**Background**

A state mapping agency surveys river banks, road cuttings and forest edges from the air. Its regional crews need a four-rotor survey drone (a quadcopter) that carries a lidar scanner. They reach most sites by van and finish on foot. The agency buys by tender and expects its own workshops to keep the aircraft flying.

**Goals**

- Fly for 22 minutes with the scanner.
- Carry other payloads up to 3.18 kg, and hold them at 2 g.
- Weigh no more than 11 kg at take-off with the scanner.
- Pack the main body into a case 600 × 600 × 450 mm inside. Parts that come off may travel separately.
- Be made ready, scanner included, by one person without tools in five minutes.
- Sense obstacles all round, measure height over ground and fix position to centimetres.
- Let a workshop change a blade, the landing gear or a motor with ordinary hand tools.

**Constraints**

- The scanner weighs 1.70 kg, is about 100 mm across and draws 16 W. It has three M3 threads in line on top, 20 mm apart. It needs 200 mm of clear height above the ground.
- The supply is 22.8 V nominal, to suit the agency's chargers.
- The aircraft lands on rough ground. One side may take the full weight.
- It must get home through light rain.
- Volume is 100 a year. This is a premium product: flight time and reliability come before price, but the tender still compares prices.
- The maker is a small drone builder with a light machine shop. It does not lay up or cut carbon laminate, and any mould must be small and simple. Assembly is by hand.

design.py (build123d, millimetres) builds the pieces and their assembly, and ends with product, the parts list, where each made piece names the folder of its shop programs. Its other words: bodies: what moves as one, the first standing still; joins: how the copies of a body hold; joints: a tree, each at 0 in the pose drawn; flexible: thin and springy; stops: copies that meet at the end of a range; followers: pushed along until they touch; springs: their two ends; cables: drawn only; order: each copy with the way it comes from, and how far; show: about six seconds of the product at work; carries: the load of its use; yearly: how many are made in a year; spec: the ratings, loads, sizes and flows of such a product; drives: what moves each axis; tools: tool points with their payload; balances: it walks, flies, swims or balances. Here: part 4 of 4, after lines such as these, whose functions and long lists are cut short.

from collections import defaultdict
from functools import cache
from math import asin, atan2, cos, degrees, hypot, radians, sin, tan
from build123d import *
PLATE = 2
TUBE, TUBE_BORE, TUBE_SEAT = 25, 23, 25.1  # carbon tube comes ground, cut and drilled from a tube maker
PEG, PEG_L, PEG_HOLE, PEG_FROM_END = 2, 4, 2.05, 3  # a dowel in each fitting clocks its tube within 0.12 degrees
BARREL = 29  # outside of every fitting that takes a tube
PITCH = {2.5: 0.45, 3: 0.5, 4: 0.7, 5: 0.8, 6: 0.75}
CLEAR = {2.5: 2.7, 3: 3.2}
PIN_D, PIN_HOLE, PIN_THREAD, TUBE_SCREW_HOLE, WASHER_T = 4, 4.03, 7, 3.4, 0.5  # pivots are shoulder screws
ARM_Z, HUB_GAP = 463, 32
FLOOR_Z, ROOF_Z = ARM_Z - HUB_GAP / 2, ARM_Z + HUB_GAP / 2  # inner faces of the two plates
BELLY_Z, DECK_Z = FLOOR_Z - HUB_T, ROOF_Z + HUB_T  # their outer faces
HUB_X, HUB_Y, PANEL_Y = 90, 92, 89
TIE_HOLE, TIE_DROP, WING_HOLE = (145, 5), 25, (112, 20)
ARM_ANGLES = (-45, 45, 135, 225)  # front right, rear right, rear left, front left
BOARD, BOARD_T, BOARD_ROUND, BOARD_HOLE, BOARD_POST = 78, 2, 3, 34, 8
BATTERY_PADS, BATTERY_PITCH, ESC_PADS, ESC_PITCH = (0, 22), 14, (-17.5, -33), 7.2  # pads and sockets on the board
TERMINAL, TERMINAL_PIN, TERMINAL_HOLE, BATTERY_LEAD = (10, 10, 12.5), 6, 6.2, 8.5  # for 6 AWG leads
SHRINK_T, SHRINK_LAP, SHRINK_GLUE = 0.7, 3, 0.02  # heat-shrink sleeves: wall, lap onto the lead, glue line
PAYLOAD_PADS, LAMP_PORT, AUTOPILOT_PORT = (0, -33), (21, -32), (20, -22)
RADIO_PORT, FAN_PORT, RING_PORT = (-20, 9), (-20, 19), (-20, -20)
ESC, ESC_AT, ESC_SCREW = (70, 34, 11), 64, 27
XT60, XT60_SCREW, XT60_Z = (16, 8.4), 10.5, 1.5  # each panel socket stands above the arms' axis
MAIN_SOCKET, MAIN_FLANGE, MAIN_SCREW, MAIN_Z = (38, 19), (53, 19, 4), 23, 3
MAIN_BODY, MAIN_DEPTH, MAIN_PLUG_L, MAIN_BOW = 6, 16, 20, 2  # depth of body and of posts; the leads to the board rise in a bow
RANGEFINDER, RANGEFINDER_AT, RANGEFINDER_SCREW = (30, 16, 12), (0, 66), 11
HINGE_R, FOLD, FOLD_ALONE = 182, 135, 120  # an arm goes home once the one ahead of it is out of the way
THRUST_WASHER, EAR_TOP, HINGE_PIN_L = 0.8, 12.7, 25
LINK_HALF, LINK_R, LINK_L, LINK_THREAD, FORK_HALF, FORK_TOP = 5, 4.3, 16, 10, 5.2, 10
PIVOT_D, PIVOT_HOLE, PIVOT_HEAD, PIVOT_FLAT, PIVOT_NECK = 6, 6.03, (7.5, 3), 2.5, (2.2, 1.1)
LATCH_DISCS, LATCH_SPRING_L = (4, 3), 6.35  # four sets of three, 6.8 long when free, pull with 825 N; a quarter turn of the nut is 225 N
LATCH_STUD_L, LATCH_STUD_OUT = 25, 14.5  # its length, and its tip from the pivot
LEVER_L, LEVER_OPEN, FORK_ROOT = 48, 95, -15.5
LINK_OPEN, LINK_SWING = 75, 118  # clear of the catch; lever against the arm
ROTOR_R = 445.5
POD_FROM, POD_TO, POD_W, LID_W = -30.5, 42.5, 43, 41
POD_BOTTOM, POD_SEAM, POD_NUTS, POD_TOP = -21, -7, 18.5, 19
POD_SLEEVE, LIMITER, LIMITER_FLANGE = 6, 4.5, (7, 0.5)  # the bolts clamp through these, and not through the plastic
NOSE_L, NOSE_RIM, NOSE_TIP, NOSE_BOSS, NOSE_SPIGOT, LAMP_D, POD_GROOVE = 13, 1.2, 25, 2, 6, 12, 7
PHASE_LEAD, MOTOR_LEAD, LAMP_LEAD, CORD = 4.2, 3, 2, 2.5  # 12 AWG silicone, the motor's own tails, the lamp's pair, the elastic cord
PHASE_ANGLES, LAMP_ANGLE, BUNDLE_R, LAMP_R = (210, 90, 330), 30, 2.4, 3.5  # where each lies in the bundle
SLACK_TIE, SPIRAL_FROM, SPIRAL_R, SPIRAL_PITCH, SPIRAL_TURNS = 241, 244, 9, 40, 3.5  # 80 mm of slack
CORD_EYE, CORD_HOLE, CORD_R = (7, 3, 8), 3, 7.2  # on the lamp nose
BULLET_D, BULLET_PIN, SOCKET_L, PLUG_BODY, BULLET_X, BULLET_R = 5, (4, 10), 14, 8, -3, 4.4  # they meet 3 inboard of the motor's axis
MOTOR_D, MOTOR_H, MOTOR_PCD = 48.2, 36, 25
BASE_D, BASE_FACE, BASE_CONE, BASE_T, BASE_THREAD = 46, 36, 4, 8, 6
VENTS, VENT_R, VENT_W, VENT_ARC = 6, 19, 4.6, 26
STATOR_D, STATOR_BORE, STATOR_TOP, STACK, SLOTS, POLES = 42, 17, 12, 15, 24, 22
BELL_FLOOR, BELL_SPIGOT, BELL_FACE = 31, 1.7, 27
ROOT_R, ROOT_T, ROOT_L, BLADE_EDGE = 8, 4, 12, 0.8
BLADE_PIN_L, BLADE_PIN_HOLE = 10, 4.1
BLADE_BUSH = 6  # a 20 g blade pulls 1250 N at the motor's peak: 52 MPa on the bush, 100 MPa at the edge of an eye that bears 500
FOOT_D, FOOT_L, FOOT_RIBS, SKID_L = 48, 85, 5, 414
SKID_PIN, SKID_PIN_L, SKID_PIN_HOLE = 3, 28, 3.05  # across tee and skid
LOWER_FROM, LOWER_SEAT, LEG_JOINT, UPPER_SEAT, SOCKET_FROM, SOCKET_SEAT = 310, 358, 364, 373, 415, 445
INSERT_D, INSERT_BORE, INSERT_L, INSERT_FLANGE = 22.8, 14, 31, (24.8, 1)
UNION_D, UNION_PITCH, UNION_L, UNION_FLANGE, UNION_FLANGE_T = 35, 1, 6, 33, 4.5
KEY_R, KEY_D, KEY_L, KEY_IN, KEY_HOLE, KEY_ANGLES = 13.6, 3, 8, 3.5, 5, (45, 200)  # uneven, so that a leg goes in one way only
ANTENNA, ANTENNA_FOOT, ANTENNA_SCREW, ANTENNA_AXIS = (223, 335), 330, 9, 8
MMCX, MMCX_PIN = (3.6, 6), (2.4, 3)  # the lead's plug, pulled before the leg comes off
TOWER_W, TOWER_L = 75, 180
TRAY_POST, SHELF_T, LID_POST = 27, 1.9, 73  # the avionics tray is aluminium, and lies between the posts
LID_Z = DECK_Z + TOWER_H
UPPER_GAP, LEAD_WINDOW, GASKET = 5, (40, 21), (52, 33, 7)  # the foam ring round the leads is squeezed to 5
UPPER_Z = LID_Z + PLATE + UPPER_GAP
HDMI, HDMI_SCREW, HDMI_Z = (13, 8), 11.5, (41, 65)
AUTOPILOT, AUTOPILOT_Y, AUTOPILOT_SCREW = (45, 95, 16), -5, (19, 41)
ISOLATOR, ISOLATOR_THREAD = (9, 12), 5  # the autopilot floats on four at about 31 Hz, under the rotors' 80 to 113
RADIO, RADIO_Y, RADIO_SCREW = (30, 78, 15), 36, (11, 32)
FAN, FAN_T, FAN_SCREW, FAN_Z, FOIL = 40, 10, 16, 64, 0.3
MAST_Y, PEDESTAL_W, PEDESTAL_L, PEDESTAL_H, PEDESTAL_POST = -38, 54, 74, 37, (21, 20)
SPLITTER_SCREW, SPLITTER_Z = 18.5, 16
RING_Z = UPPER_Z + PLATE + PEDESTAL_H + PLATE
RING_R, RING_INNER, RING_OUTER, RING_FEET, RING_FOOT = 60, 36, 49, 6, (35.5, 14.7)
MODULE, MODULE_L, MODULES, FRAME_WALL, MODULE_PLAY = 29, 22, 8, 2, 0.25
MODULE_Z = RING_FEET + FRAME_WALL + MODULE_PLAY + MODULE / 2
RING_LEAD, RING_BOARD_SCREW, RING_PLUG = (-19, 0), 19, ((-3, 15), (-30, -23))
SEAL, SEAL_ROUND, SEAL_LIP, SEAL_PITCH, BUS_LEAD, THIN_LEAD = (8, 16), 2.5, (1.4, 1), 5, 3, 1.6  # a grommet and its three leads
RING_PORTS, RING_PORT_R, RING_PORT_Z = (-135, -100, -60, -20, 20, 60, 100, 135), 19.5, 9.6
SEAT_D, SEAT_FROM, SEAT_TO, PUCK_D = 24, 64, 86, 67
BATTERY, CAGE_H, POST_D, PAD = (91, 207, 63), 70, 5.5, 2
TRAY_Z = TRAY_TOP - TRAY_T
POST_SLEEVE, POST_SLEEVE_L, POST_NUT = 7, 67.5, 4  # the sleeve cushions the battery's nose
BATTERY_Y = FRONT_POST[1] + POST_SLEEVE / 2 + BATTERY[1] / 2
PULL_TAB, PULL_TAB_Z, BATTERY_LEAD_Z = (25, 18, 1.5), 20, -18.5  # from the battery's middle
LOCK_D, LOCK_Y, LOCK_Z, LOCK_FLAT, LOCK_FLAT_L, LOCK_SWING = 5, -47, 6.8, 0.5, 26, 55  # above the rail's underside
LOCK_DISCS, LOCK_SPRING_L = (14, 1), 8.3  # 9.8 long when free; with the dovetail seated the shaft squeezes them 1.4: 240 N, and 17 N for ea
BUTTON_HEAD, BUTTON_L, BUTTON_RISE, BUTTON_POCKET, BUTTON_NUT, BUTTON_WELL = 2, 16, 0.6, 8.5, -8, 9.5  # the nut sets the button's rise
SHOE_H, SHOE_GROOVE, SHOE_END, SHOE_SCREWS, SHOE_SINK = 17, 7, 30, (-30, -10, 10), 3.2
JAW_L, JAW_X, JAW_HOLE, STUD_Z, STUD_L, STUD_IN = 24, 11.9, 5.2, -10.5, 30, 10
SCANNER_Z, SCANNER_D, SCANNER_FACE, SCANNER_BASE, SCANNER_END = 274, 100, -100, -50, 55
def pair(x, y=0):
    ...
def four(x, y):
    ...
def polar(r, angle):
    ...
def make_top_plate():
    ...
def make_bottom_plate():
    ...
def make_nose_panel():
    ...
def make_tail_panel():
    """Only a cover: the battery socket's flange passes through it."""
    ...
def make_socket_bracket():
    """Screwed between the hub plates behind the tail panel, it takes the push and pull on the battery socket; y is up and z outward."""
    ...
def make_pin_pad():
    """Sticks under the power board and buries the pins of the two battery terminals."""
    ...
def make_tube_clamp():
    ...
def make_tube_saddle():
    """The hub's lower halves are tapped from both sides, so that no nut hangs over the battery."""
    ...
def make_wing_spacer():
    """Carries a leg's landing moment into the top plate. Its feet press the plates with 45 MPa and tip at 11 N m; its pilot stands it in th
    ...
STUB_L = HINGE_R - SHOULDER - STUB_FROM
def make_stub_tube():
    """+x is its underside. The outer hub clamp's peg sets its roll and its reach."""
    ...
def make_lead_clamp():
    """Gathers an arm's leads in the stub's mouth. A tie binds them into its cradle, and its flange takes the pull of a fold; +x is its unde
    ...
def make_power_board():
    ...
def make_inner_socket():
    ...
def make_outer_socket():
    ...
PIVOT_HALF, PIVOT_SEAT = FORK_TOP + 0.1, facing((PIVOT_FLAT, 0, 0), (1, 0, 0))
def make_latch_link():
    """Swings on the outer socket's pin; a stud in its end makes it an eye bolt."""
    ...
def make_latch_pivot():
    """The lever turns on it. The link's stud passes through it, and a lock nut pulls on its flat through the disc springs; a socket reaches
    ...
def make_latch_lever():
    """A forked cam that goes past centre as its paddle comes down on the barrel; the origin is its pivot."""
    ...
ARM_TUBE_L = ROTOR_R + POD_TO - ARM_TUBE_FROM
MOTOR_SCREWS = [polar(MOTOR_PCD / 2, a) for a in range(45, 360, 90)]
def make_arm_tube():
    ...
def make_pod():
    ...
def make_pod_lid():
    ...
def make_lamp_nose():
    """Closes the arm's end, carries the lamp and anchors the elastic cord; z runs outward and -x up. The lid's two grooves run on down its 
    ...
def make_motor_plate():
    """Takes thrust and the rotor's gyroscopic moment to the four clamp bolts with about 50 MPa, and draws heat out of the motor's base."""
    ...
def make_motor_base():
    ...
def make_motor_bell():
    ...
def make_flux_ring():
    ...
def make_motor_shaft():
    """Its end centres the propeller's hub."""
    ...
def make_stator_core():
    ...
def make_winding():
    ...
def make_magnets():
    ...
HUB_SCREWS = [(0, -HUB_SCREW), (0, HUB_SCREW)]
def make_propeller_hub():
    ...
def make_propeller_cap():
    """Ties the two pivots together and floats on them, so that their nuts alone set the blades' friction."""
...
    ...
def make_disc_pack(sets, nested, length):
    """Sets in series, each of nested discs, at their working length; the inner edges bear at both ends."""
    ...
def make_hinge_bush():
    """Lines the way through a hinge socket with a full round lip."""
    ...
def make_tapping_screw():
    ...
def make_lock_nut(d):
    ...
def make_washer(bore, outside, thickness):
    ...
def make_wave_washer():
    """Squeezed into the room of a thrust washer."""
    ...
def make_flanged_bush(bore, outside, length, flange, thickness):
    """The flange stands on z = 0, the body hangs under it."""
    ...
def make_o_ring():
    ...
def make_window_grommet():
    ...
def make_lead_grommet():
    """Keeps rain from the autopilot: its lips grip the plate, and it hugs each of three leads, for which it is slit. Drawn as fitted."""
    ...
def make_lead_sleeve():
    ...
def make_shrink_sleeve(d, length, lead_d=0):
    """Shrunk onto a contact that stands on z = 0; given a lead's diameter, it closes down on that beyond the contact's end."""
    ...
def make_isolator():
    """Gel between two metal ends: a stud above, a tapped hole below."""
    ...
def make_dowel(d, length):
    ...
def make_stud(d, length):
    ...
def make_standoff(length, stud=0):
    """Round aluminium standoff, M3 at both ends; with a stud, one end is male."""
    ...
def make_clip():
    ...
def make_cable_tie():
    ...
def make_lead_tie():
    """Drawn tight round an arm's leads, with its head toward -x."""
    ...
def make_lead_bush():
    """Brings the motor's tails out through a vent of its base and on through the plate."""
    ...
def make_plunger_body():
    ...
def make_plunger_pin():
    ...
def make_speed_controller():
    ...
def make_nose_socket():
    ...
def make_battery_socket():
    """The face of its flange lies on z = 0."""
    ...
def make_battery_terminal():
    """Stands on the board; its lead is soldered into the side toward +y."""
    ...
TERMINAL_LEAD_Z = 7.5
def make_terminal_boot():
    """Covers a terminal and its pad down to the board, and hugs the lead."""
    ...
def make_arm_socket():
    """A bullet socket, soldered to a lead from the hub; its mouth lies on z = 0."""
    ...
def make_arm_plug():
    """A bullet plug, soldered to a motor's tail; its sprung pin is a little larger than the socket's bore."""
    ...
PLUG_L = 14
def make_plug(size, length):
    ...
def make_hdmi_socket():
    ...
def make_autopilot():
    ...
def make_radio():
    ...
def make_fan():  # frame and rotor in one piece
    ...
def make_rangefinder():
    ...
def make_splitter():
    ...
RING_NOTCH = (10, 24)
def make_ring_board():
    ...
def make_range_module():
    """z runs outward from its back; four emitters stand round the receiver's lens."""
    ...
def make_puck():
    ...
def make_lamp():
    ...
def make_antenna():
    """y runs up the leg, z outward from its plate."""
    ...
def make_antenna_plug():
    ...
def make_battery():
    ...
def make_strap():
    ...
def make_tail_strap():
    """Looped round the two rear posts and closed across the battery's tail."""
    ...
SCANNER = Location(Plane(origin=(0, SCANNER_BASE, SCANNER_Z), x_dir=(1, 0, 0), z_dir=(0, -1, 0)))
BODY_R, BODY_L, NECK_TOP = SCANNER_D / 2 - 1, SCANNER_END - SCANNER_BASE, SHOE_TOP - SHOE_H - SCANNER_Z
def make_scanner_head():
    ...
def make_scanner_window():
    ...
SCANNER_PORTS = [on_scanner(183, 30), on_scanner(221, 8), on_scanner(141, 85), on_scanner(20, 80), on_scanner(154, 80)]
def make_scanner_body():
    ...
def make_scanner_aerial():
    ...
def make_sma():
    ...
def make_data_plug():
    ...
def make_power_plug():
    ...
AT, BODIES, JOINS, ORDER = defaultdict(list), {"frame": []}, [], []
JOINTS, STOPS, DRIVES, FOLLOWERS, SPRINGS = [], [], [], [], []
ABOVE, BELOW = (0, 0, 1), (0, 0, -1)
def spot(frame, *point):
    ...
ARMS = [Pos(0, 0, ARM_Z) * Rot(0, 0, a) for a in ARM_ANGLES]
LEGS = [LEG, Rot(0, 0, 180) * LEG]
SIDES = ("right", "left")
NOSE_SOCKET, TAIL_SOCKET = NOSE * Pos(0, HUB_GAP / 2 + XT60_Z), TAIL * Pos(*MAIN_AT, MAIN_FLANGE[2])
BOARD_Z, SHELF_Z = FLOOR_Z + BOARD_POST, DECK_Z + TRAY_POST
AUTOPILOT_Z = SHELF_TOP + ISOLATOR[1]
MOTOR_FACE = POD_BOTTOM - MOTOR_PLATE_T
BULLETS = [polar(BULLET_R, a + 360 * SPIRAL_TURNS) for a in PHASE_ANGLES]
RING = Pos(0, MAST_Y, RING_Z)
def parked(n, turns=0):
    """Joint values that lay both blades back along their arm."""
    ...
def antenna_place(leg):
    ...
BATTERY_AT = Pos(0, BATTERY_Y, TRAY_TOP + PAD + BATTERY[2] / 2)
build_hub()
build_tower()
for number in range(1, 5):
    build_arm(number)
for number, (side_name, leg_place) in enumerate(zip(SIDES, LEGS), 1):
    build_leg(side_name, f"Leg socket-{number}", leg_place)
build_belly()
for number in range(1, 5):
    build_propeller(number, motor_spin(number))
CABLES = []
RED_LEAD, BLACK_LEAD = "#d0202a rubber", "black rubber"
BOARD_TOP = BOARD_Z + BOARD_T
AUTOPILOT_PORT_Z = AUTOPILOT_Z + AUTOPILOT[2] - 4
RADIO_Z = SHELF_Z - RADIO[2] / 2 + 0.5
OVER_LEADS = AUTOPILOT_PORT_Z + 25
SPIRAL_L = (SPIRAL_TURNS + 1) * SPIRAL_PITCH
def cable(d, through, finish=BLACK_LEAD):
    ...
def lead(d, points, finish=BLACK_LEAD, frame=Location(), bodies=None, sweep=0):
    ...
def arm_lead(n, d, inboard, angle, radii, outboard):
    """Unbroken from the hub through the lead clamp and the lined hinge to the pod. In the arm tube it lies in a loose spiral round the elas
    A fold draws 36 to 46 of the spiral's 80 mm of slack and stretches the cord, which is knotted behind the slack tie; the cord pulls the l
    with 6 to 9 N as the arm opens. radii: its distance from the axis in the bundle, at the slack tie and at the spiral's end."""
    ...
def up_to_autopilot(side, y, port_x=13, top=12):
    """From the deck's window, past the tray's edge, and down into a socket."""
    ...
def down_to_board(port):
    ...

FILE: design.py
def wire_supply():
    socket_z, plug_y = ARM_Z + XT60_Z, PANEL_Y - 1 + PLATE + 0.6 + PLUG_L
    loop = [Vector(p) for p in ((0, -plug_y, socket_z), (0, -plug_y - 16, socket_z), (-2, -132, 447), (-20, -131, 431), (-44, -124, 417), (-57, -110, 398), (-54, -92, 378),
                                (-39, -68, 360), (-28, -38, 344), (-24, 10, 330))]  # from the nose and round the cage
    beside = [(b - a).cross(a - Vector(0, -50, 410)).normalized() for a, b in zip(loop, loop[1:])]
    inlet = (SCANNER * SCANNER_PORTS[1] * Pos(0, 0, 11)).position + Vector(0, 5.5, 0)
    loop += [Vector(-22, SCANNER_END + 17, 326), Vector(inlet.X + 4, SCANNER_END + 17, inlet.Z), Vector(inlet.X, 30, inlet.Z), inlet]  # behind the scanner and forward into its plug
    beside += [Vector(-1, 0, 0)] * (len(loop) - len(beside))
    main_y, main_z = plug_y - PLUG_L + MAIN_FLANGE[2] + MAIN_PLUG_L, ARM_Z + MAIN_Z
    pole_y, terminal_y = TAIL_SOCKET.position.Y - MAIN_DEPTH, BATTERY_PADS[1] + TERMINAL[1] / 2
    terminal_z, covered = BOARD_TOP + TERMINAL_LEAD_Z, SHRINK_T + SHRINK_LAP
    bow = [(pole_y, main_z), (pole_y - covered, main_z), ((pole_y + terminal_y) / 2 + 3, main_z + MAIN_BOW), (terminal_y + covered, terminal_z), (terminal_y, terminal_z)]
    bend_y, pack_z = main_y + 3.3 * BATTERY_LEAD, BATTERY_AT.position.Z + BATTERY_LEAD_Z
    for side, finish in ((1, RED_LEAD), (-1, BLACK_LEAD)):
        x = side * BATTERY_PITCH / 2
        lead(BATTERY_LEAD, [(x, BATTERY_Y + BATTERY[1] / 2, pack_z), (x, bend_y, pack_z), (x, bend_y, main_z), (x, main_y, main_z)], finish)
        cable(BATTERY_LEAD, [("frame", (x, y, z), (0, -1, 0)) for y, z in bow], finish)
        x = side * ESC_PITCH / 2
        lead(2.5, [(x, 15 - PANEL_Y, socket_z), (x, -64, socket_z), (x, -48, 467), (x, PAYLOAD_PADS[1], 467), (x, PAYLOAD_PADS[1], BOARD_TOP)], finish)
        lead(3, [tuple(p + side * 2 * across) for p, across in zip(loop, beside)], finish, bodies=["frame"] * 5 + ["scanner"] * (len(loop) - 5), sweep=30)
    tip = (SCANNER * SCANNER_PORTS[0] * Pos(0, 0, 57)).position
    lead(4, [tuple(tip), (tip.X - 15, tip.Y, tip.Z - 0.8), (tip.X - 15, 16, SCANNER_Z), (-72, 24, SCANNER_Z - 1), (0.2 - BODY_R, 24, SCANNER_Z - 4)], bodies=["scanner"] * 5, sweep=40)


def wire_arm(n):
    """Controller, motor and lamp."""
    hub, arm, top = Rot(0, 0, ARM_ANGLES[n - 1] + 45), ARMS[n - 1], FLOOR_Z + ESC[2]
    to_arm = arm.inverse() * hub
    for side, finish in ((1, RED_LEAD), (-1, BLACK_LEAD)):
        x = ESC_PADS[0] + side * ESC_PITCH / 2
        lead(PHASE_LEAD, [(x, ESC_PADS[1], BOARD_TOP), (x, ESC_PADS[1], 473), (x, -61, 473), (x, -61, top)], finish, hub)
    level, cord_r, tail_x = ROOF_Z - 7.4, (CORD + PHASE_LEAD) / 2, ROTOR_R + VENT_R - 0.15
    for k, angle, (y, z) in zip((-1, 0, 1), PHASE_ANGLES, BULLETS):
        root, bullet = (16, 6 * k - 56), ROTOR_R + BULLET_X
        inboard = [spot(to_arm, *root, top), spot(to_arm, *root, level), (52.5 - 4.5 * k, k * (PHASE_LEAD + 0.2), level - ARM_Z), (82, *polar(BUNDLE_R + 1, angle))]
        arm_lead(n, PHASE_LEAD, inboard, angle, (BUNDLE_R, cord_r, BULLET_R), [(bullet - SOCKET_L, y, z)])
        v = -k * (MOTOR_LEAD + 0.2)
        lead(MOTOR_LEAD, [(bullet + PLUG_BODY, y, z), (tail_x, v, z), (tail_x, v, MOTOR_FACE - STATOR_TOP + 2.5)], frame=arm, bodies=[f"arm {n}"] * 3)
    beside, lamp_x = polar(BULLET_R + 3, LAMP_ANGLE + 360 * SPIRAL_TURNS), ROTOR_R + POD_TO + NOSE_L - 14
    arm_lead(n, LAMP_LEAD, [spot(to_arm, *LAMP_PORT, BOARD_TOP), spot(to_arm, *LAMP_PORT, 465), (58, 9, 1), (72, 7.2, 2.2), (84, 5.2, 2.4)],
             LAMP_ANGLE, (LAMP_R, LAMP_R, BULLET_R + 3), [(tail_x + 3, *beside), (lamp_x - 8, -2, -1), (lamp_x, -2, -1)])
    eye = ROTOR_R + POD_TO - NOSE_SPIGOT - CORD_EYE[2]
    lead(CORD, [(SLACK_TIE - 4, 0, 0), (SPIRAL_FROM + 30, 0, 0), (SPIRAL_FROM + SPIRAL_L - 20, 0, 3.5), (ROTOR_R - 20, 0, 5), (eye, 0, CORD_R)], "white rubber", arm, [f"arm {n}"] * 5)
    side, y = ((-1, -46), (1, -38), (1, 36), (-1, 28))[n - 1]
    lead(1.6, [spot(hub, -30, -54, top), spot(hub, -30, -54, ROOF_Z - 6), *up_to_autopilot(side, y)], "white rubber")

def wire_tower():
    lead(2.6, [(*AUTOPILOT_PORT, BOARD_TOP), (*AUTOPILOT_PORT, 467), *up_to_autopilot(1, -30, 0, 17)[1:]])
    lead(1.6, [(*RADIO_PORT, BOARD_TOP), (*RADIO_PORT, 470), (-12, RADIO_PORT[1], 482), (-12, RADIO_PORT[1], SHELF_Z - RADIO[2])], RED_LEAD)
    lead(1.6, [(RADIO[0] / 2, 20, RADIO_Z), *up_to_autopilot(1, 20)[2:]])
    lead(1.6, [(-19.2, PANEL_Y - 1 - FAN_T, DECK_Z + FAN_Z), (-19.2, 62, DECK_Z + FAN_Z), (-30, 44, OVER_LEADS), *down_to_board(FAN_PORT)], RED_LEAD)
    for x, z in zip((-3, 3), HDMI_Z):
        lead(2.8, [(x, 19 - PANEL_Y, DECK_Z + z), (x, -60.5, DECK_Z + z), (x, -60.5, RADIO_Z), (x, RADIO_Y - RADIO[1] / 2, RADIO_Z)])
    gap, belly = TRAY_Z + CAGE_H - 0.4, TRAY_Z - RANGEFINDER[2] / 2
    lead(2.2, [(RANGEFINDER[0] / 2, 63, belly), (47.5, 63, belly), (47.5, 63, gap), (17, 22, gap), (14, 6, 451), (26, -2, 451), (43, -2, 451), (43, -2, 469), (28, 20, 473), *up_to_autopilot(1, 28)])
    for side, leg, name in zip((1, -1), LEGS, SIDES):
        foot = [spot(antenna_place(leg), 0, ANTENNA[1] + MMCX[1] + up, PLATE + ANTENNA_AXIS) for up in (8, 0)]
        way = [(13, 14, SHELF_Z - RADIO[2]), (13, 14, ROOF_Z - 3.4), (35, 10, ROOF_Z - 3.4), (60, 6, ROOF_Z - 3), (108, 0, 467), (TIE_HOLE[0] + 4, 0, DECK_Z - TIE_DROP + 1.2), (162, 0, 442), (163, 0, 395)]
        lead(2, [(side * x, y, z) for x, y, z in way] + foot, bodies=["frame"] * 7 + [f"{name} leg"] * 3, sweep=60)
        ground = [(TOWER_W / 2 - PLATE - FOIL, -15, SHELF_Z + 8), (29, -15, SHELF_Z + 8), (29, -2, AUTOPILOT_Z + 8), (AUTOPILOT[0] / 2, -2, AUTOPILOT_Z + 8)]
        lead(1.2, [(side * x, y, z) for x, y, z in ground], "green rubber")  # grounds the shield, and like all the autopilot's leads is slack enough to let it float


def wire_ring():
    """Three leads pass the grommet in the pedestal's top, and three the one in the upper deck."""
    x, wall_y, z = RING_LEAD[0], PEDESTAL_L / 2 - PLATE - 5, UPPER_Z + PLATE + SPLITTER_Z
    lead(BUS_LEAD, [(-11, MAST_Y, RING_Z + SEAT_TO), (-11, MAST_Y, RING_Z + SEAT_FROM + 2), (x, MAST_Y, RING_Z + SEAT_FROM - 14),
                    (x, MAST_Y, z + 7), (-8, MAST_Y - 14, z + 6), (-8, MAST_Y - wall_y, z + 6)], sweep=12)
    lead(2, [(10, MAST_Y - wall_y, z), (10, MAST_Y + wall_y, z)])
    lead(BUS_LEAD, [(0, MAST_Y - wall_y, z), (0, MAST_Y, z), (0, MAST_Y, LID_Z - 16), (-13, MAST_Y, LID_Z - 29), (-13, MAST_Y, AUTOPILOT_PORT_Z)])
    for side, finish, onward in ((1, BLACK_LEAD, [(0, -46, LID_Z - 26), (0, -46, AUTOPILOT_PORT_Z)]), (-1, RED_LEAD, down_to_board(RING_PORT))):
        y, u = MAST_Y + side * SEAL_PITCH, side * SEAL_PITCH
        upper = [(x, MAST_Y + side * RING_NOTCH[1] / 2, RING_Z + 4.8), (x, y, RING_Z + 4.8), (x, y, z + 3)]
        lead(THIN_LEAD, [*upper, (u, y, z - 4), (u, MAST_Y, z - 11), (u, MAST_Y, LID_Z - 10), *onward], finish)
    for k, port in enumerate(RING_PORTS):
        a, start = 360 / MODULES * (k - 3), polar(RING_PORT_R, port)
        lead(1.2, [(*start, RING_PORT_Z), (*start, MODULE_Z), (*polar(RING_INNER - 4, a), MODULE_Z), (*polar(RING_R - MODULE_L, a), MODULE_Z)], "white rubber", RING)


wire_supply()
for number in range(1, 5):
    wire_arm(number)
wire_tower()
wire_ring()


# ================================================================ materials and bought parts
BLACK, BLACK_METAL, STEEL = "#1c1c1c plastic", "#1a1a1a anodised aluminium", "stainless steel"
CARBON, PRINTED, FOAM = ("phenolic laminate", "#212121 plastic"), ("ASA", "#383838 plastic"), ("foam", "black rubber")
ANODISED, RED, BRIGHT = ("aluminium 6061-T6", BLACK_METAL), ("aluminium 6061-T6", "#c8252b anodised aluminium"), ("aluminium 6061-T6", "aluminium")
PLATED = ("alloy steel 42CrMo4", "nickel")
MOTOR = "brushless outrunner motor 4215, 465 KV, 24 slots, 22 poles, 62 A, balanced"
BLADE = "carbon folding propeller blade 18.5 x 6.3 in, {}, one of a balanced pair"
DISCS = "disc spring pack 8 x 3.2 x 0.5, {}, stainless, {}, fitted to {} mm"
BULLET = "4 mm bullet {}, gold plated, 80 A"
SHRINK = "adhesive-lined heat-shrink sleeve {}, 125 C"
LIDAR = "32-channel lidar mapping scanner with inertial unit, 24 V 16 W"
PLUNGER = "index plunger M6x0.75, pin 3, travel 5"


def made(folder, stuff, **more):
    return {"folder": folder, "material": stuff[0], "finish": stuff[1], **more}


def unit(name, material, finish, grams, threads=()):
    return {"bought": name, "material": material, "finish": finish, "grams": grams, **({"threads": list(threads)} if threads else {})}


def thread(d, start, end, male=False, pitch=None):
    return {"male": male, "d": d, "pitch": pitch or PITCH[d], "from": list(start), "to": list(end)}


def tapped(points, start, end, d=3):
    return [thread(d, (x, y, start), (x, y, end)) for x, y in points]


def carbon_tube(length):
    return unit(f"roll-wrapped carbon fibre tube {TUBE} x {TUBE_BORE} x {length:g}", "carbon fibre", CARBON[1], round(0.117 * length))


def shoulder_screw(length):
    return unit(f"shoulder screw {PIN_D} x {length}, M3, 12.9, zinc flake", "alloy steel 12.9", "zinc flake steel", round(1.1 + 0.1 * length, 1), [thread(3, (0, 0, -1.5), (0, 0, -PIN_THREAD), True)])


def standoff(length, stud=0):
    ends = tapped([(0, 0)], length, max(length - 9, 0))
    if length > 9:
        ends.append(thread(3, (0, 0, 0), (0, 0, -stud if stud else 9), bool(stud)))
    return unit(f"round aluminium standoff M3 x {length}, {'male' if stud else 'female'}-female", "aluminium", BLACK_METAL, round(0.058 * length, 1), ends)


UPPER_THREAD = thread(UNION_D, (0, 0, 0), (0, 0, UNION_L), True, UNION_PITCH)
COLLAR_THREAD = thread(UNION_D, (0, 0, UNION_L), (0, 0, 0), False, UNION_PITCH)
NUMBERS = range(1, 5)


if __name__ == "__main__":
    assembly = Compound(children=[
        *[at * make_bottom_plate() for at in AT["Bottom plate"]],  # Bottom plate
        *[at * make_top_plate() for at in AT["Top plate"]],  # Top plate
        *[at * make_nose_panel() for at in AT["Nose panel"]],  # Nose panel
        *[at * make_tail_panel() for at in AT["Tail panel"]],  # Tail panel
        *[at * make_socket_bracket() for at in AT["Socket bracket"]],  # Socket bracket
        *[at * make_tube_clamp() for at in AT["Tube clamp"]],  # Tube clamp
        *[at * make_tube_saddle() for at in AT["Tube saddle"]],  # Tube saddle
        *[at * make_wing_spacer() for at in AT["Wing spacer"]],  # Wing spacer
        *[at * make_stub_tube() for at in AT["Stub tube"]],  # Stub tube
        *[at * make_lead_clamp() for at in AT["Lead clamp"]],  # Lead clamp
        *[at * make_power_board() for at in AT["Power board"]],  # Power board
        *[at * make_pin_pad() for at in AT["Pin pad"]],  # Pin pad
        *[at * make_inner_socket() for at in AT["Inner socket"]],  # Inner socket
        *[at * make_outer_socket() for at in AT["Outer socket"]],  # Outer socket
        *[at * make_latch_link() for at in AT["Latch link"]],  # Latch link
        *[at * make_latch_pivot() for at in AT["Latch pivot"]],  # Latch pivot
        *[at * make_latch_lever() for at in AT["Latch lever"]],  # Latch lever
        *[at * make_arm_tube() for at in AT["Arm tube"]],  # Arm tube
        *[at * make_pod() for at in AT["Pod"]],  # Pod
        *[at * make_pod_lid() for at in AT["Pod lid"]],  # Pod lid
        *[at * make_lamp_nose() for at in AT["Lamp nose"]],  # Lamp nose
        *[at * make_motor_plate() for at in AT["Motor plate"]],  # Motor plate
        *[at * make_motor_base() for at in AT["Motor base"]],  # Motor base
        *[at * make_motor_bell() for at in AT["Motor bell"]],  # Motor bell
        *[at * make_flux_ring() for at in AT["Flux ring"]],  # Flux ring
        *[at * make_motor_shaft() for at in AT["Motor shaft"]],  # Motor shaft
        *[at * make_propeller_hub() for at in AT["Propeller hub"]],  # Propeller hub
        *[at * make_propeller_cap() for at in AT["Propeller cap"]],  # Propeller cap
        *[at * make_left_blade() for at in AT["Left blade"]],  # Left blade
        *[at * make_right_blade() for at in AT["Right blade"]],  # Right blade
        *[at * make_leg_socket() for at in AT["Leg socket"]],  # Leg socket
        *[at * make_leg_stub() for at in AT["Leg stub"]],  # Leg stub
        *[at * make_upper_sleeve() for at in AT["Upper sleeve"]],  # Upper sleeve
        *[at * make_lower_sleeve() for at in AT["Lower sleeve"]],  # Lower sleeve
        *[at * make_leg_collar() for at in AT["Leg collar"]],  # Leg collar
        *[at * make_leg_tube() for at in AT["Leg tube"]],  # Leg tube
        *[at * make_leg_insert() for at in AT["Leg insert"]],  # Leg insert
        *[at * make_tee() for at in AT["Tee"]],  # Tee
        *[at * make_skid() for at in AT["Skid"]],  # Skid
        *[at * make_foot() for at in AT["Foot"]],  # Foot
        *[at * make_antenna_plate() for at in AT["Antenna plate"]],  # Antenna plate
        *[at * make_avionics_tray() for at in AT["Avionics tray"]],  # Avionics tray
        *[at * make_tower_front() for at in AT["Tower front"]],  # Tower front
        *[at * make_tower_back() for at in AT["Tower back"]],  # Tower back
        *[at * make_tower_side() for at in AT["Tower side"]],  # Tower side
        *[at * make_shield() for at in AT["Shield"]],  # Shield
        *[at * make_tower_lid() for at in AT["Tower lid"]],  # Tower lid
        *[at * make_upper_deck() for at in AT["Upper deck"]],  # Upper deck
        *[at * make_lead_gasket() for at in AT["Lead gasket"]],  # Lead gasket
        *[at * make_fan_hood() for at in AT["Fan hood"]],  # Fan hood
        *[at * make_pedestal_end() for at in AT["Pedestal end"]],  # Pedestal end
        *[at * make_pedestal_side() for at in AT["Pedestal side"]],  # Pedestal side
        *[at * make_pedestal_top() for at in AT["Pedestal top"]],  # Pedestal top
        *[at * make_ring_carrier() for at in AT["Ring carrier"]],  # Ring carrier
        *[at * make_mast_foot() for at in AT["Mast foot"]],  # Mast foot
        *[at * make_mast() for at in AT["Mast"]],  # Mast
        *[at * make_puck_seat() for at in AT["Puck seat"]],  # Puck seat
        *[at * make_battery_tray() for at in AT["Battery tray"]],  # Battery tray
        *[at * make_battery_pad() for at in AT["Battery pad"]],  # Battery pad
        *[at * make_roof_pad() for at in AT["Roof pad"]],  # Roof pad
        *[at * make_payload_rail() for at in AT["Payload rail"]],  # Payload rail
        *[at * make_adapter() for at in AT["Adapter"]],  # Adapter
        *[at * make_lock_shaft() for at in AT["Lock shaft"]],  # Lock shaft
        *[at * make_lock_lever() for at in AT["Lock lever"]],  # Lock lever
        *[at * make_scanner_shoe() for at in AT["Scanner shoe"]],  # Scanner shoe
        *[at * make_shoe_jaw() for at in AT["Shoe jaw"]],  # Shoe jaw
        *[at * make_scanner_nut() for at in AT["Scanner nut"]],  # Scanner nut
        *[at * make_stator_core() for at in AT["Stator core"]],  # Stator core
        *[at * make_winding() for at in AT["Stator winding"]],  # Stator winding
        *[at * make_magnets() for at in AT["Magnets"]],  # Magnets
        *[at * make_clip() for at in AT["Shaft clip"]],  # Shaft clip
        *[at * make_speed_controller() for at in AT["Speed controller"]],  # Speed controller
        *[at * make_nose_socket() for at in AT["Nose socket"]],  # Nose socket
        *[at * make_plug(XT60, PLUG_L) for at in AT["Payload plug"]],  # Payload plug
        *[at * make_battery_socket() for at in AT["Battery socket"]],  # Battery socket
        *[at * make_plug(MAIN_SOCKET, MAIN_PLUG_L) for at in AT["Battery plug"]],  # Battery plug
        *[at * make_battery_terminal() for at in AT["Battery terminal"]],  # Battery terminal
        *[at * make_terminal_boot() for at in AT["Terminal boot"]],  # Terminal boot
        *[at * make_shrink_sleeve(TERMINAL[0], MAIN_DEPTH - MAIN_BODY, BATTERY_LEAD) for at in AT["Pole sleeve"]],  # Pole sleeve
        *[at * make_shrink_sleeve(BULLET_D, SOCKET_L + PLUG_BODY + 2 * SHRINK_LAP) for at in AT["Bullet sleeve"]],  # Bullet sleeve
        *[at * make_arm_socket() for at in AT["Arm socket"]],  # Arm socket
        *[at * make_arm_plug() for at in AT["Arm plug"]],  # Arm plug
        *[at * make_hdmi_socket() for at in AT["HDMI socket"]],  # HDMI socket
        *[at * make_autopilot() for at in AT["Autopilot"]],  # Autopilot
        *[at * make_isolator() for at in AT["Isolator"]],  # Isolator
        *[at * make_radio() for at in AT["Radio"]],  # Radio
        *[at * make_fan() for at in AT["Fan"]],  # Fan
        *[at * make_splitter() for at in AT["Signal splitter"]],  # Signal splitter
        *[at * make_splitter() for at in AT["Compass"]],  # Compass
        *[at * make_ring_board() for at in AT["Ring board"]],  # Ring board
        *[at * make_range_module() for at in AT["Range module"]],  # Range module
        *[at * make_puck() for at in AT["GNSS puck"]],  # GNSS puck
        *[at * make_rangefinder() for at in AT["Rangefinder"]],  # Rangefinder
        *[at * make_lamp() for at in AT["White lamp"]],  # White lamp
        *[at * make_lamp() for at in AT["Red lamp"]],  # Red lamp
        *[at * make_lamp() for at in AT["Blue lamp"]],  # Blue lamp
        *[at * make_antenna() for at in AT["Antenna"]],  # Antenna
        *[at * make_antenna_plug() for at in AT["Antenna plug"]],  # Antenna plug
        *[at * make_battery() for at in AT["Battery"]],  # Battery
        *[at * make_strap() for at in AT["Battery strap"]],  # Battery strap
        *[at * make_tail_strap() for at in AT["Tail strap"]],  # Tail strap
        *[at * make_washer(POST_D, POST_SLEEVE, POST_SLEEVE_L) for at in AT["Post sleeve"]],  # Post sleeve
        *[at * make_scanner_body() for at in AT["Scanner body"]],  # Scanner body
        *[at * make_scanner_head() for at in AT["Scanner head"]],  # Scanner head
        *[at * make_scanner_window() for at in AT["Scanner window"]],  # Scanner window
        *[at * make_scanner_aerial() for at in AT["Scanner aerial"]],  # Scanner aerial
        *[at * make_sma() for at in AT["SMA socket"]],  # SMA socket
        *[at * make_data_plug() for at in AT["Data plug"]],  # Data plug
        *[at * make_power_plug() for at in AT["Power plug"]],  # Power plug
        *[at * make_plunger_body() for at in AT["Spring pin body"]],  # Spring pin body
        *[at * make_plunger_pin() for at in AT["Spring pin"]],  # Spring pin
        *[at * make_stud(5, STUD_L) for at in AT["Stud"]],  # Stud
        *[at * make_cable_tie() for at in AT["Cable tie"]],  # Cable tie
        *[at * make_lead_tie() for at in AT["Lead tie"]],  # Lead tie
        *[at * make_standoff(BOARD_POST) for at in AT["Standoff 8"]],  # Standoff 8
        *[at * make_standoff(TRAY_POST) for at in AT["Standoff 27"]],  # Standoff 27
        *[at * make_standoff(PEDESTAL_H) for at in AT["Standoff 37"]],  # Standoff 37
        *[at * make_standoff(CAGE_H - POST_NUT) for at in AT["Standoff 66"]],  # Standoff 66
        *[at * make_standoff(CAGE_H) for at in AT["Standoff 70"]],  # Standoff 70
        *[at * make_standoff(LID_POST, 7) for at in AT["Standoff 73"]],  # Standoff 73
        *[at * make_washer(CLEAR[3], POD_SLEEVE, -HUB_GAP / 2 - POD_BOTTOM) for at in AT["Pod sleeve"]],  # Pod sleeve
        *[at * make_washer(CLEAR[3], POD_SLEEVE, UPPER_GAP) for at in AT["Spacer 5"]],  # Spacer 5
        *[at * make_flanged_bush(CLEAR[3], LIMITER, POD_NUTS - LIMITER_FLANGE[1] - HUB_GAP / 2, *LIMITER_FLANGE) for at in AT["Lid bush"]],  # Lid bush
        *[at * make_lead_sleeve() for at in AT["Lead sleeve"]],  # Lead sleeve
        *[at * make_lead_grommet() for at in AT["Lead grommet"]],  # Lead grommet
        *[at * make_window_grommet() for at in AT["Window grommet"]],  # Window grommet
        *[at * make_shoulder_screw(BLADE_PIN_L) for at in AT["Blade pin"]],  # Blade pin
        *[at * make_washer(PIN_D + 0.05, BLADE_BUSH, ROOT_T) for at in AT["Blade bush"]],  # Blade bush
        *[at * make_shoulder_screw(HINGE_PIN_L) for at in AT["Hinge pin"]],  # Hinge pin
        *[at * make_hinge_bush() for at in AT["Hinge bush"]],  # Hinge bush
        *[at * make_shoulder_screw(2 * FORK_TOP) for at in AT["Latch pin"]],  # Latch pin
        *[at * make_disc_pack(*LATCH_DISCS, LATCH_SPRING_L) for at in AT["Latch spring"]],  # Latch spring
        *[at * make_stud(3, LATCH_STUD_L) for at in AT["Latch stud"]],  # Latch stud
        *[at * make_disc_pack(*LOCK_DISCS, LOCK_SPRING_L) for at in AT["Lock spring"]],  # Lock spring
        *[at * make_hex_bolt(BUTTON_L) for at in AT["Lock button"]],  # Lock button
        *[at * make_cap_screw(3, 8) for at in AT["Cap screw M3x8"]],  # Cap screw M3x8
        *[at * make_cap_screw(3, 10) for at in AT["Cap screw M3x10"]],  # Cap screw M3x10
        *[at * make_cap_screw(3, 12) for at in AT["Cap screw M3x12"]],  # Cap screw M3x12
        *[at * make_cap_screw(3, 14) for at in AT["Cap screw M3x14"]],  # Cap screw M3x14
        *[at * make_cap_screw(3, 16) for at in AT["Cap screw M3x16"]],  # Cap screw M3x16
        *[at * make_cap_screw(3, 25) for at in AT["Cap screw M3x25"]],  # Cap screw M3x25
        *[at * make_cap_screw(3, 40) for at in AT["Cap screw M3x40"]],  # Cap screw M3x40
        *[at * make_cap_screw(3, 45) for at in AT["Cap screw M3x45"]],  # Cap screw M3x45
        *[at * make_cap_screw(3, 50) for at in AT["Cap screw M3x50"]],  # Cap screw M3x50
        *[at * make_button_screw(2.5, 6) for at in AT["Button screw M2.5x6"]],  # Button screw M2.5x6
        *[at * make_button_screw(3, 5) for at in AT["Button screw M3x5"]],  # Button screw M3x5
        *[at * make_button_screw(3, 6) for at in AT["Button screw M3x6"]],  # Button screw M3x6
        *[at * make_button_screw(3, 8) for at in AT["Button screw M3x8"]],  # Button screw M3x8
        *[at * make_button_screw(3, 10) for at in AT["Button screw M3x10"]],  # Button screw M3x10
        *[at * make_button_screw(3, 8) for at in AT["Black screw M3x8"]],  # Black screw M3x8
        *[at * make_button_screw(3, 16) for at in AT["Black screw M3x16"]],  # Black screw M3x16
        *[at * make_button_screw(3, 20) for at in AT["Black screw M3x20"]],  # Black screw M3x20
        *[at * make_cap_screw(3, 10) for at in AT["Black screw M3x10"]],  # Black screw M3x10
        *[at * make_sunk_screw(6) for at in AT["Sunk screw M3x6"]],  # Sunk screw M3x6
        *[at * make_sunk_screw(8) for at in AT["Sunk screw M3x8"]],  # Sunk screw M3x8
        *[at * make_lead_bush() for at in AT["Lead bush"]],  # Lead bush
        *[at * make_tapping_screw() for at in AT["Tapping screw"]],  # Tapping screw
        *[at * make_lock_nut(3) for at in AT["Lock nut M3"]],  # Lock nut M3
        *[at * make_washer(4.3, 9, THRUST_WASHER) for at in AT["Thrust washer"]],  # Thrust washer
        *[at * make_wave_washer() for at in AT["Wave washer"]],  # Wave washer
        *[at * make_washer(CLEAR[3], 7, WASHER_T) for at in AT["Washer M3"]],  # Washer M3
        *[at * make_o_ring() for at in AT["Lever ring"]],  # Lever ring
        *[at * make_dowel(PEG, PEG_L) for at in AT["Dowel 2x4"]],  # Dowel 2x4
        *[at * make_dowel(2, 8) for at in AT["Dowel 2x8"]],  # Dowel 2x8
        *[at * make_dowel(KEY_D, KEY_L) for at in AT["Dowel 3x8"]],  # Dowel 3x8
        *[at * make_dowel(3, 10) for at in AT["Dowel 3x10"]],  # Dowel 3x10
        *[at * make_dowel(SKID_PIN, SKID_PIN_L) for at in AT["Dowel 3x28"]],  # Dowel 3x28
    ])

product = {
    "name": "Folding survey quadcopter with lidar scanner",
    "yearly": 100,
    "pieces": {
        "Bottom plate": made("bottom_plate", ANODISED),
        "Top plate": made("top_plate", ANODISED),
        "Nose panel": made("nose_panel", CARBON),
        "Tail panel": made("tail_panel", CARBON),
        "Socket bracket": made("socket_bracket", ANODISED),
        "Tube clamp": made("tube_clamp", ANODISED),
        "Tube saddle": made("tube_saddle", ANODISED),
        "Wing spacer": made("wing_spacer", ("aluminium 7075-T6", BLACK_METAL)),
        "Stub tube": carbon_tube(STUB_L),
        "Lead clamp": made("lead_clamp", PRINTED),
        "Power board": made("power_board", ("FR4", "green")),
        "Pin pad": made("pin_pad", FOAM),
        "Inner socket": made("inner_socket", ANODISED),
        "Outer socket": made("outer_socket", ANODISED),
        "Latch link": made("latch_link", ANODISED),
        "Latch pivot": made("latch_pivot", PLATED, threads=[thread(3, (0, 0, -PIVOT_HALF - PIVOT_NECK[1]), (0, 0, -PIVOT_HALF - PIN_THREAD), True)]),
        "Latch lever": made("latch_lever", ANODISED),
        "Arm tube": carbon_tube(ARM_TUBE_L),
        "Pod": made("pod", PRINTED),
        "Pod lid": made("pod_lid", PRINTED),
        "Lamp nose": made("lamp_nose", PRINTED),
        "Motor plate": made("motor_plate", ANODISED),
        "Motor base": unit(MOTOR, "aluminium", "aluminium", 28, tapped(MOTOR_SCREWS, 0, -BASE_THREAD)),
        "Motor bell": unit(MOTOR, "aluminium", "aluminium", 13, tapped(HUB_SCREWS, -MOTOR_H, -BELL_FLOOR)),
        "Flux ring": unit(MOTOR, "steel", "blackened steel", 22),
        "Motor shaft": unit(MOTOR, "stainless steel", STEEL, 7),
        "Propeller hub": made("propeller_hub", ANODISED),
        "Propeller cap": made("propeller_cap", ANODISED),
        "Left blade": unit(BLADE.format("anticlockwise"), "carbon fibre", BLACK, 20),
        "Right blade": unit(BLADE.format("clockwise"), "carbon fibre", BLACK, 20),
        "Leg socket": made("leg_socket", ANODISED),
        "Leg stub": carbon_tube(SOCKET_SEAT - LEG_STUB_FROM),
        "Upper sleeve": made("upper_sleeve", ANODISED, threads=[UPPER_THREAD]),
        "Lower sleeve": made("lower_sleeve", ANODISED),
        "Leg collar": made("leg_collar", RED, threads=[COLLAR_THREAD]),

        "Leg tube": carbon_tube(LOWER_SEAT - INSERT_FLANGE[1] - BARREL / 2),
        "Leg insert": made("leg_insert", BRIGHT),
        "Tee": made("tee", ANODISED),
        "Skid": carbon_tube(SKID_L),
        "Foot": made("foot", ("foam", "#232322 rubber")),
        "Antenna plate": made("antenna_plate", CARBON),
        "Avionics tray": made("avionics_tray", ANODISED),
        "Tower front": made("tower_front", CARBON),
        "Tower back": made("tower_back", CARBON),
        "Tower side": made("tower_side", CARBON),
        "Shield": made("shield", ("copper", "copper")),
        "Tower lid": made("tower_lid", CARBON),
        "Upper deck": made("upper_deck", CARBON),
        "Lead gasket": made("lead_gasket", FOAM),
        "Fan hood": made("fan_hood", PRINTED),
        "Pedestal end": made("pedestal_end", CARBON),
        "Pedestal side": made("pedestal_side", CARBON),
        "Pedestal top": made("pedestal_top", CARBON),
        "Ring carrier": made("ring_carrier", ("ASA", "#c4b820 plastic")),
        "Mast foot": made("mast_foot", ANODISED),
        "Mast": made("mast", CARBON),
        "Puck seat": made("puck_seat", PRINTED),
        "Battery tray": made("battery_tray", ANODISED),
        "Battery pad": made("battery_pad", FOAM),
        "Roof pad": made("roof_pad", FOAM),
        "Payload rail": made("payload_rail", ANODISED),
        "Adapter": made("adapter", ANODISED),
        "Lock shaft": made("lock_shaft", PLATED),
        "Lock lever": made("lock_lever", RED),
        "Scanner shoe": made("scanner_shoe", ANODISED),
        "Shoe jaw": made("shoe_jaw", ANODISED),
        "Scanner nut": made("scanner_nut", ANODISED),
        "Stator core": unit(MOTOR, "electrical steel", "steel", 68),
        "Stator winding": unit(MOTOR, "copper", "copper", 36),
        "Magnets": unit(MOTOR, "neodymium", "nickel", 21),
        "Shaft clip": {"bought": "DIN6799 4"},
        "Speed controller": unit("brushless speed controller 80 A, 6S, with heat sink", "aluminium", BLACK, 85, tapped(pair(ESC_SCREW), 0, 6)),
        "Nose socket": unit("XT60 panel socket, 30 A", "PA6", "#d9a12b plastic", 6, tapped(pair(XT60_SCREW), 0, -4, 2.5)),
        "Payload plug": unit("XT60 plug, 30 A", "PA6", BLACK, 5),
        "Battery socket": unit("two-pole anti-spark panel socket, 250 A", "PA6", BLACK, 38),
        "Battery plug": unit("two-pole anti-spark plug, 250 A", "PA6", BLACK, 32),
        "Battery terminal": unit("right-angle solder terminal for 6 AWG, pin 6, 250 A", "copper", "tin", 9),
        "Terminal boot": unit("EPDM terminal boot for 6 AWG, 130 C", "rubber", "black rubber", 1.5),
        "Pole sleeve": unit(SHRINK.format("12 x 14"), "PE", BLACK, 0.4),
        "Bullet sleeve": unit(SHRINK.format("6 x 28"), "PE", BLACK, 0.3),
        "Arm socket": unit(BULLET.format("socket"), "brass", "brass", 1.2),
        "Arm plug": unit(BULLET.format("plug"), "brass", "brass", 1.6),
        "HDMI socket": unit("micro HDMI panel socket", "PVC", BLACK, 9, tapped(pair(HDMI_SCREW), 0, -4)),
        "Autopilot": unit("autopilot module on carrier board, 5 V 3 W, dual IMU and barometer", "aluminium", "#d9681e paint", 75, tapped(four(*AUTOPILOT_SCREW), 0, 6)),
        "Isolator": unit("silicone gel vibration isolator 9 x 12, M3 male-female, 0.7 N/mm", "silicone", "black rubber", 1.8,
                         [*tapped([(0, 0)], 0, ISOLATOR_THREAD), thread(3, (0, 0, ISOLATOR[1]), (0, 0, ISOLATOR[1] + ISOLATOR_THREAD), True)]),
        "Radio": unit("2.4 GHz control and video air unit, 11 to 28 V, 4 W, two HDMI inputs", "aluminium", BLACK, 95, tapped(four(*RADIO_SCREW), 0, -6)),
        "Fan": unit("axial fan 40 x 40 x 10, 12 V 1 W, 11 m3/h", "PBT", BLACK, 17),
        "Signal splitter": unit("CAN bus splitter board, 5 V 0.1 W", "FR4", "green", 6, tapped(pair(SPLITTER_SCREW), 0, -5, 2.5)),
        "Compass": unit("CAN compass module, 5 V 0.2 W", "FR4", "green", 7, tapped(pair(SPLITTER_SCREW), 0, -5, 2.5)),
        "Ring board": unit("hub board for eight range modules, 12 V", "FR4", "#d8d8d0 plastic", 16, tapped([(0, -RING_BOARD_SCREW), (0, RING_BOARD_SCREW)], 0, 5)),
        "Range module": unit("time-of-flight range sensor 60 m, 5 V 0.8 W", "ABS", BLACK, 12),
        "GNSS puck": unit("RTK GNSS receiver with compass, CAN, 5 V 1 W", "ABS", "#2b2b2b plastic", 49),
        "Rangefinder": unit("laser altimeter 100 m, 5 V 0.6 W", "aluminium", BLACK, 10, tapped(pair(RANGEFINDER_SCREW), 0, -6)),
        "White lamp": unit("LED lamp 12 V 0.5 W, white", "aluminium", "white plastic", 7),
        "Red lamp": unit("LED lamp 12 V 0.5 W, red", "aluminium", "red plastic", 7),
        "Blue lamp": unit("LED lamp 12 V 0.5 W, blue", "aluminium", "blue plastic", 7),
        "Antenna": unit("2.4 GHz blade antenna", "ABS", BLACK, 14, tapped(pair(ANTENNA_SCREW, ANTENNA_FOOT), 0, 5)),
        "Antenna plug": unit("MMCX coaxial plug", "brass", "blackened steel", 0.5),
        "Battery": unit("LiPo HV battery 6S 22.8 V 25 Ah, with protection, thermistor and pull tab", "lithium polymer", "#262626 plastic", 2590),
        "Battery strap": unit("hook-and-loop strap 20 mm", "fabric", "black fabric", 8),
        "Tail strap": unit("hook-and-loop strap 20 mm with two eyes", "fabric", "black fabric", 6),
        "Post sleeve": unit("silicone sleeving 5.5 x 7", "silicone", "black rubber", 1.2),
        "Scanner body": unit(LIDAR, "aluminium", BLACK, 840, [thread(3, (0, NECK_TOP, SCANNER_BASE - y), (0, NECK_TOP - 8, SCANNER_BASE - y)) for y in SHOE_SCREWS]),
        "Scanner head": unit(LIDAR, "aluminium", "#b4b4b2 paint", 730),
        "Scanner window": unit(LIDAR, "PC", "#101010 plastic", 70),
        "Scanner aerial": unit(LIDAR, "ABS", BLACK, 12),
        "SMA socket": unit(LIDAR, "brass", "brass", 3),
        "Data plug": unit(LIDAR, "PVC", BLACK, 30),
        "Power plug": unit(LIDAR, "PA6", BLACK, 12),
        "Spring pin body": unit(PLUNGER, "stainless steel", "blackened steel", 2, [thread(6, (0, 0, -0.5), (0, 0, -5), True)]),
        "Spring pin": unit(PLUNGER, "stainless steel", "blackened steel", 3),
        "Stud": {"bought": "ROD M5x30", "finish": STEEL},
        "Cable tie": {**unit("cable tie 2.5 x 100, nylon, 80 N", "PA6", BLACK, 0.3), "flexible": True},
        "Lead tie": {**unit("cable tie 2.5 x 100, heat-stabilised nylon, 80 N", "PA6", BLACK, 0.2), "flexible": True},
        "Standoff 8": standoff(BOARD_POST),
        "Standoff 27": standoff(TRAY_POST),
        "Standoff 37": standoff(PEDESTAL_H),
        "Standoff 66": standoff(CAGE_H - POST_NUT),
        "Standoff 70": standoff(CAGE_H),
        "Standoff 73": standoff(LID_POST, 7),
        "Pod sleeve": unit("aluminium round spacer M3 x 5, plain, outside 6", "aluminium", "aluminium", 0.27),
        "Spacer 5": unit("aluminium round spacer M3 x 5, plain, outside 6, black", "aluminium", BLACK_METAL, 0.27),
        "Lid bush": unit("headed compression limiter M3 x 2", "stainless steel", STEEL, 0.2),
        "Lead sleeve": unit("oval neoprene cable sleeve 36 x 16 x 6", "rubber", "black rubber", 0.6),
        "Lead grommet": unit("split EPDM sealing grommet 8 x 16 for 2 mm sheet, three leads", "rubber", "black rubber", 0.7),
        "Window grommet": {**unit("grommet edging for 2 mm sheet", "rubber", "black rubber", 1.6), "flexible": True},
        "Blade pin": shoulder_screw(BLADE_PIN_L),
        "Blade bush": unit("plain bush 4 x 6 x 4, stainless", "stainless steel", STEEL, 0.5),
        "Hinge pin": shoulder_screw(HINGE_PIN_L),
        "Hinge bush": unit("round-lipped cable bushing for 21 mm hole", "PA6", BLACK, 0.6),
        "Latch pin": shoulder_screw(2 * FORK_TOP),
        "Latch spring": unit(DISCS.format("four sets of three", "1072 N at 0.6", LATCH_SPRING_L), "stainless spring steel", STEEL, 2),
        "Latch stud": {"bought": "ROD M3x25", "finish": STEEL},
        "Lock spring": unit(DISCS.format("fourteen in series", "357 N at 2.1", LOCK_SPRING_L), "stainless spring steel", STEEL, 2.3),
        "Lock button": {"bought": "ISO4017 M3x16", "material": "alloy steel 10.9", "finish": "zinc steel"},
        "Cap screw M3x8": {"bought": "ISO4762 M3x8", "finish": STEEL},
        "Cap screw M3x10": {"bought": "ISO4762 M3x10", "finish": STEEL},
        "Cap screw M3x12": {"bought": "ISO4762 M3x12", "finish": STEEL},
        "Cap screw M3x14": {"bought": "ISO4762 M3x14", "finish": STEEL},
        "Cap screw M3x16": {"bought": "ISO4762 M3x16", "finish": STEEL},
        "Cap screw M3x25": {"bought": "ISO4762 M3x25", "finish": STEEL},
        "Cap screw M3x40": {"bought": "ISO4762 M3x40", "finish": STEEL},
        "Cap screw M3x45": {"bought": "ISO4762 M3x45", "finish": STEEL},
        "Cap screw M3x50": {"bought": "ISO4762 M3x50", "finish": STEEL},
        "Button screw M2.5x6": {"bought": "ISO7380 M2.5x6", "finish": STEEL},
        "Button screw M3x5": {"bought": "ISO7380 M3x5", "finish": STEEL},
        "Button screw M3x6": {"bought": "ISO7380 M3x6", "finish": STEEL},
        "Button screw M3x8": {"bought": "ISO7380 M3x8", "finish": STEEL},
        "Button screw M3x10": {"bought": "ISO7380 M3x10", "finish": STEEL},
        "Black screw M3x8": {"bought": "ISO7380 M3x8", "finish": "blackened steel"},
        "Black screw M3x16": {"bought": "ISO7380 M3x16", "finish": "blackened steel"},
        "Black screw M3x20": {"bought": "ISO7380 M3x20", "finish": "blackened steel"},
        "Black screw M3x10": {"bought": "ISO4762 M3x10", "finish": "blackened steel"},
        "Sunk screw M3x6": {"bought": "ISO10642 M3x6", "finish": STEEL},
        "Sunk screw M3x8": {"bought": "ISO10642 M3x8", "finish": STEEL},
        "Lead bush": unit(MOTOR, "silicone", "black rubber", 0.2),
        "Tapping screw": {"bought": "TAPPING 2.9x9.5", "finish": STEEL},
        "Lock nut M3": {"bought": "ISO10511 M3", "finish": STEEL},
        "Thrust washer": {"bought": "NYLON M4", "finish": BLACK},
        "Wave washer": unit(f"curved spring washer 4.3 x 9 x {WASHER_T}, stainless, 1.6 high when free, fitted to {THRUST_WASHER} mm", "stainless spring steel", STEEL, 0.2),
        "Washer M3": {"bought": "ISO7089 M3", "finish": STEEL},
        "Lever ring": {"bought": "ORING 5x1.5"},
        "Dowel 2x4": {"bought": "ISO2338 2x4"},
        "Dowel 2x8": {"bought": "ISO2338 2x8"},
        "Dowel 3x8": {"bought": "ISO2338 3x8"},
        "Dowel 3x10": {"bought": "ISO2338 3x10"},
        "Dowel 3x28": {"bought": "ISO2338 3x28"},
    },
    "bodies": BODIES,
    "joins": JOINS,
    "joints": JOINTS,
    "stops": STOPS,
    "followers": FOLLOWERS,
    "springs": SPRINGS,
    "drives": DRIVES,
    "tools": [{"on": "Adapter-1", "at": [0, -20, SCANNER_Z], "payload_kg": 3.18}],
    "carries": [{"on": ["Adapter-1"], "newtons": 31}],
    "balances": True,  # it flies
    # Rails: 22.8 V from the battery through the 250 A plug (the only hard stop), 6 AWG silicone leads and the shunts: 60 A in hover,
    #   180 A at full thrust and 248 A at the motors' peak. The motors have no fuse, so that none can stop in flight.
    #   22.8 V to the nose socket for the scanner, fused at 10 A, and to the radio alone, fused at 1 A.
    #   12 V 3 A and 5 V 3 A from the board's two converters, each behind a 3 A fuse.
    #   The battery's poles are covered from the socket to the board; the wire pads are sealed with silicone once they are soldered.
    # Motors 1 to 4: 80 A speed controllers 1 to 4, and three 12 AWG silicone leads (200 C; about 70 C at 45 A, 90 C after three minutes at 62 A) through each arm
    #   to 4 mm bullets in its pod; the controllers take two 12 AWG leads from the board and a signal lead from the autopilot, which stops the motors on
    #   the radio's kill switch. No brakes or encoders. The white 2.5 mm cable in each arm is its elastic silicone cord, and carries no current.
    # 12 V: four lamps (a pair through each arm) and the fan, each behind its own 0.25 A fuse, and behind 1 A the ring board, which feeds the eight range modules.
    # 5 V: autopilot, by the six-core lead that also carries current and voltage; it feeds the rangefinder, and over CAN the splitter, compass and GNSS puck.
    # Lamp, fan, signal and sensor leads have two to six cores, supply and return among them, and keyed plugs; each is drawn as one bare cable
    "cables": CABLES,
    "order": ORDER,
    "show": [
        {"light": True, "seconds": 0.2},
        {"move": {f"rotor {n}": 360 * 5 for n in NUMBERS}, "seconds": 2.2, "steady": True},
        {"move": {joint: value for n in NUMBERS for joint, value in parked(n, turns=5).items()}, "seconds": 0.7},
        {"move": {f"latch {n}": LEVER_OPEN for n in NUMBERS}, "seconds": 0.4},
        {"move": {f"hook {n}": LINK_OPEN for n in NUMBERS}, "seconds": 0.3},
        {"move": {f"fold {n}": FOLD for n in NUMBERS}, "seconds": 1.4},
        {"move": {"payload lever": 2 * LOCK_SWING}, "seconds": 0.3},
        {"move": {"payload slide": 55}, "seconds": 0.6},
    ],
    "spec": {
        "grams": 5440 + 2590 + 1700,  # aircraft, battery and scanner
        "size": [None, None, 711],
        "volts": 22.8,
        "run_hours": 0.37,
        "loads": [{"on": "Motor base-1", "newtons": 50, "way": ABOVE}, {"on": "Adapter-1", "newtons": 62, "way": BELOW}],  # full thrust; the largest payload at 2 g
    },
}
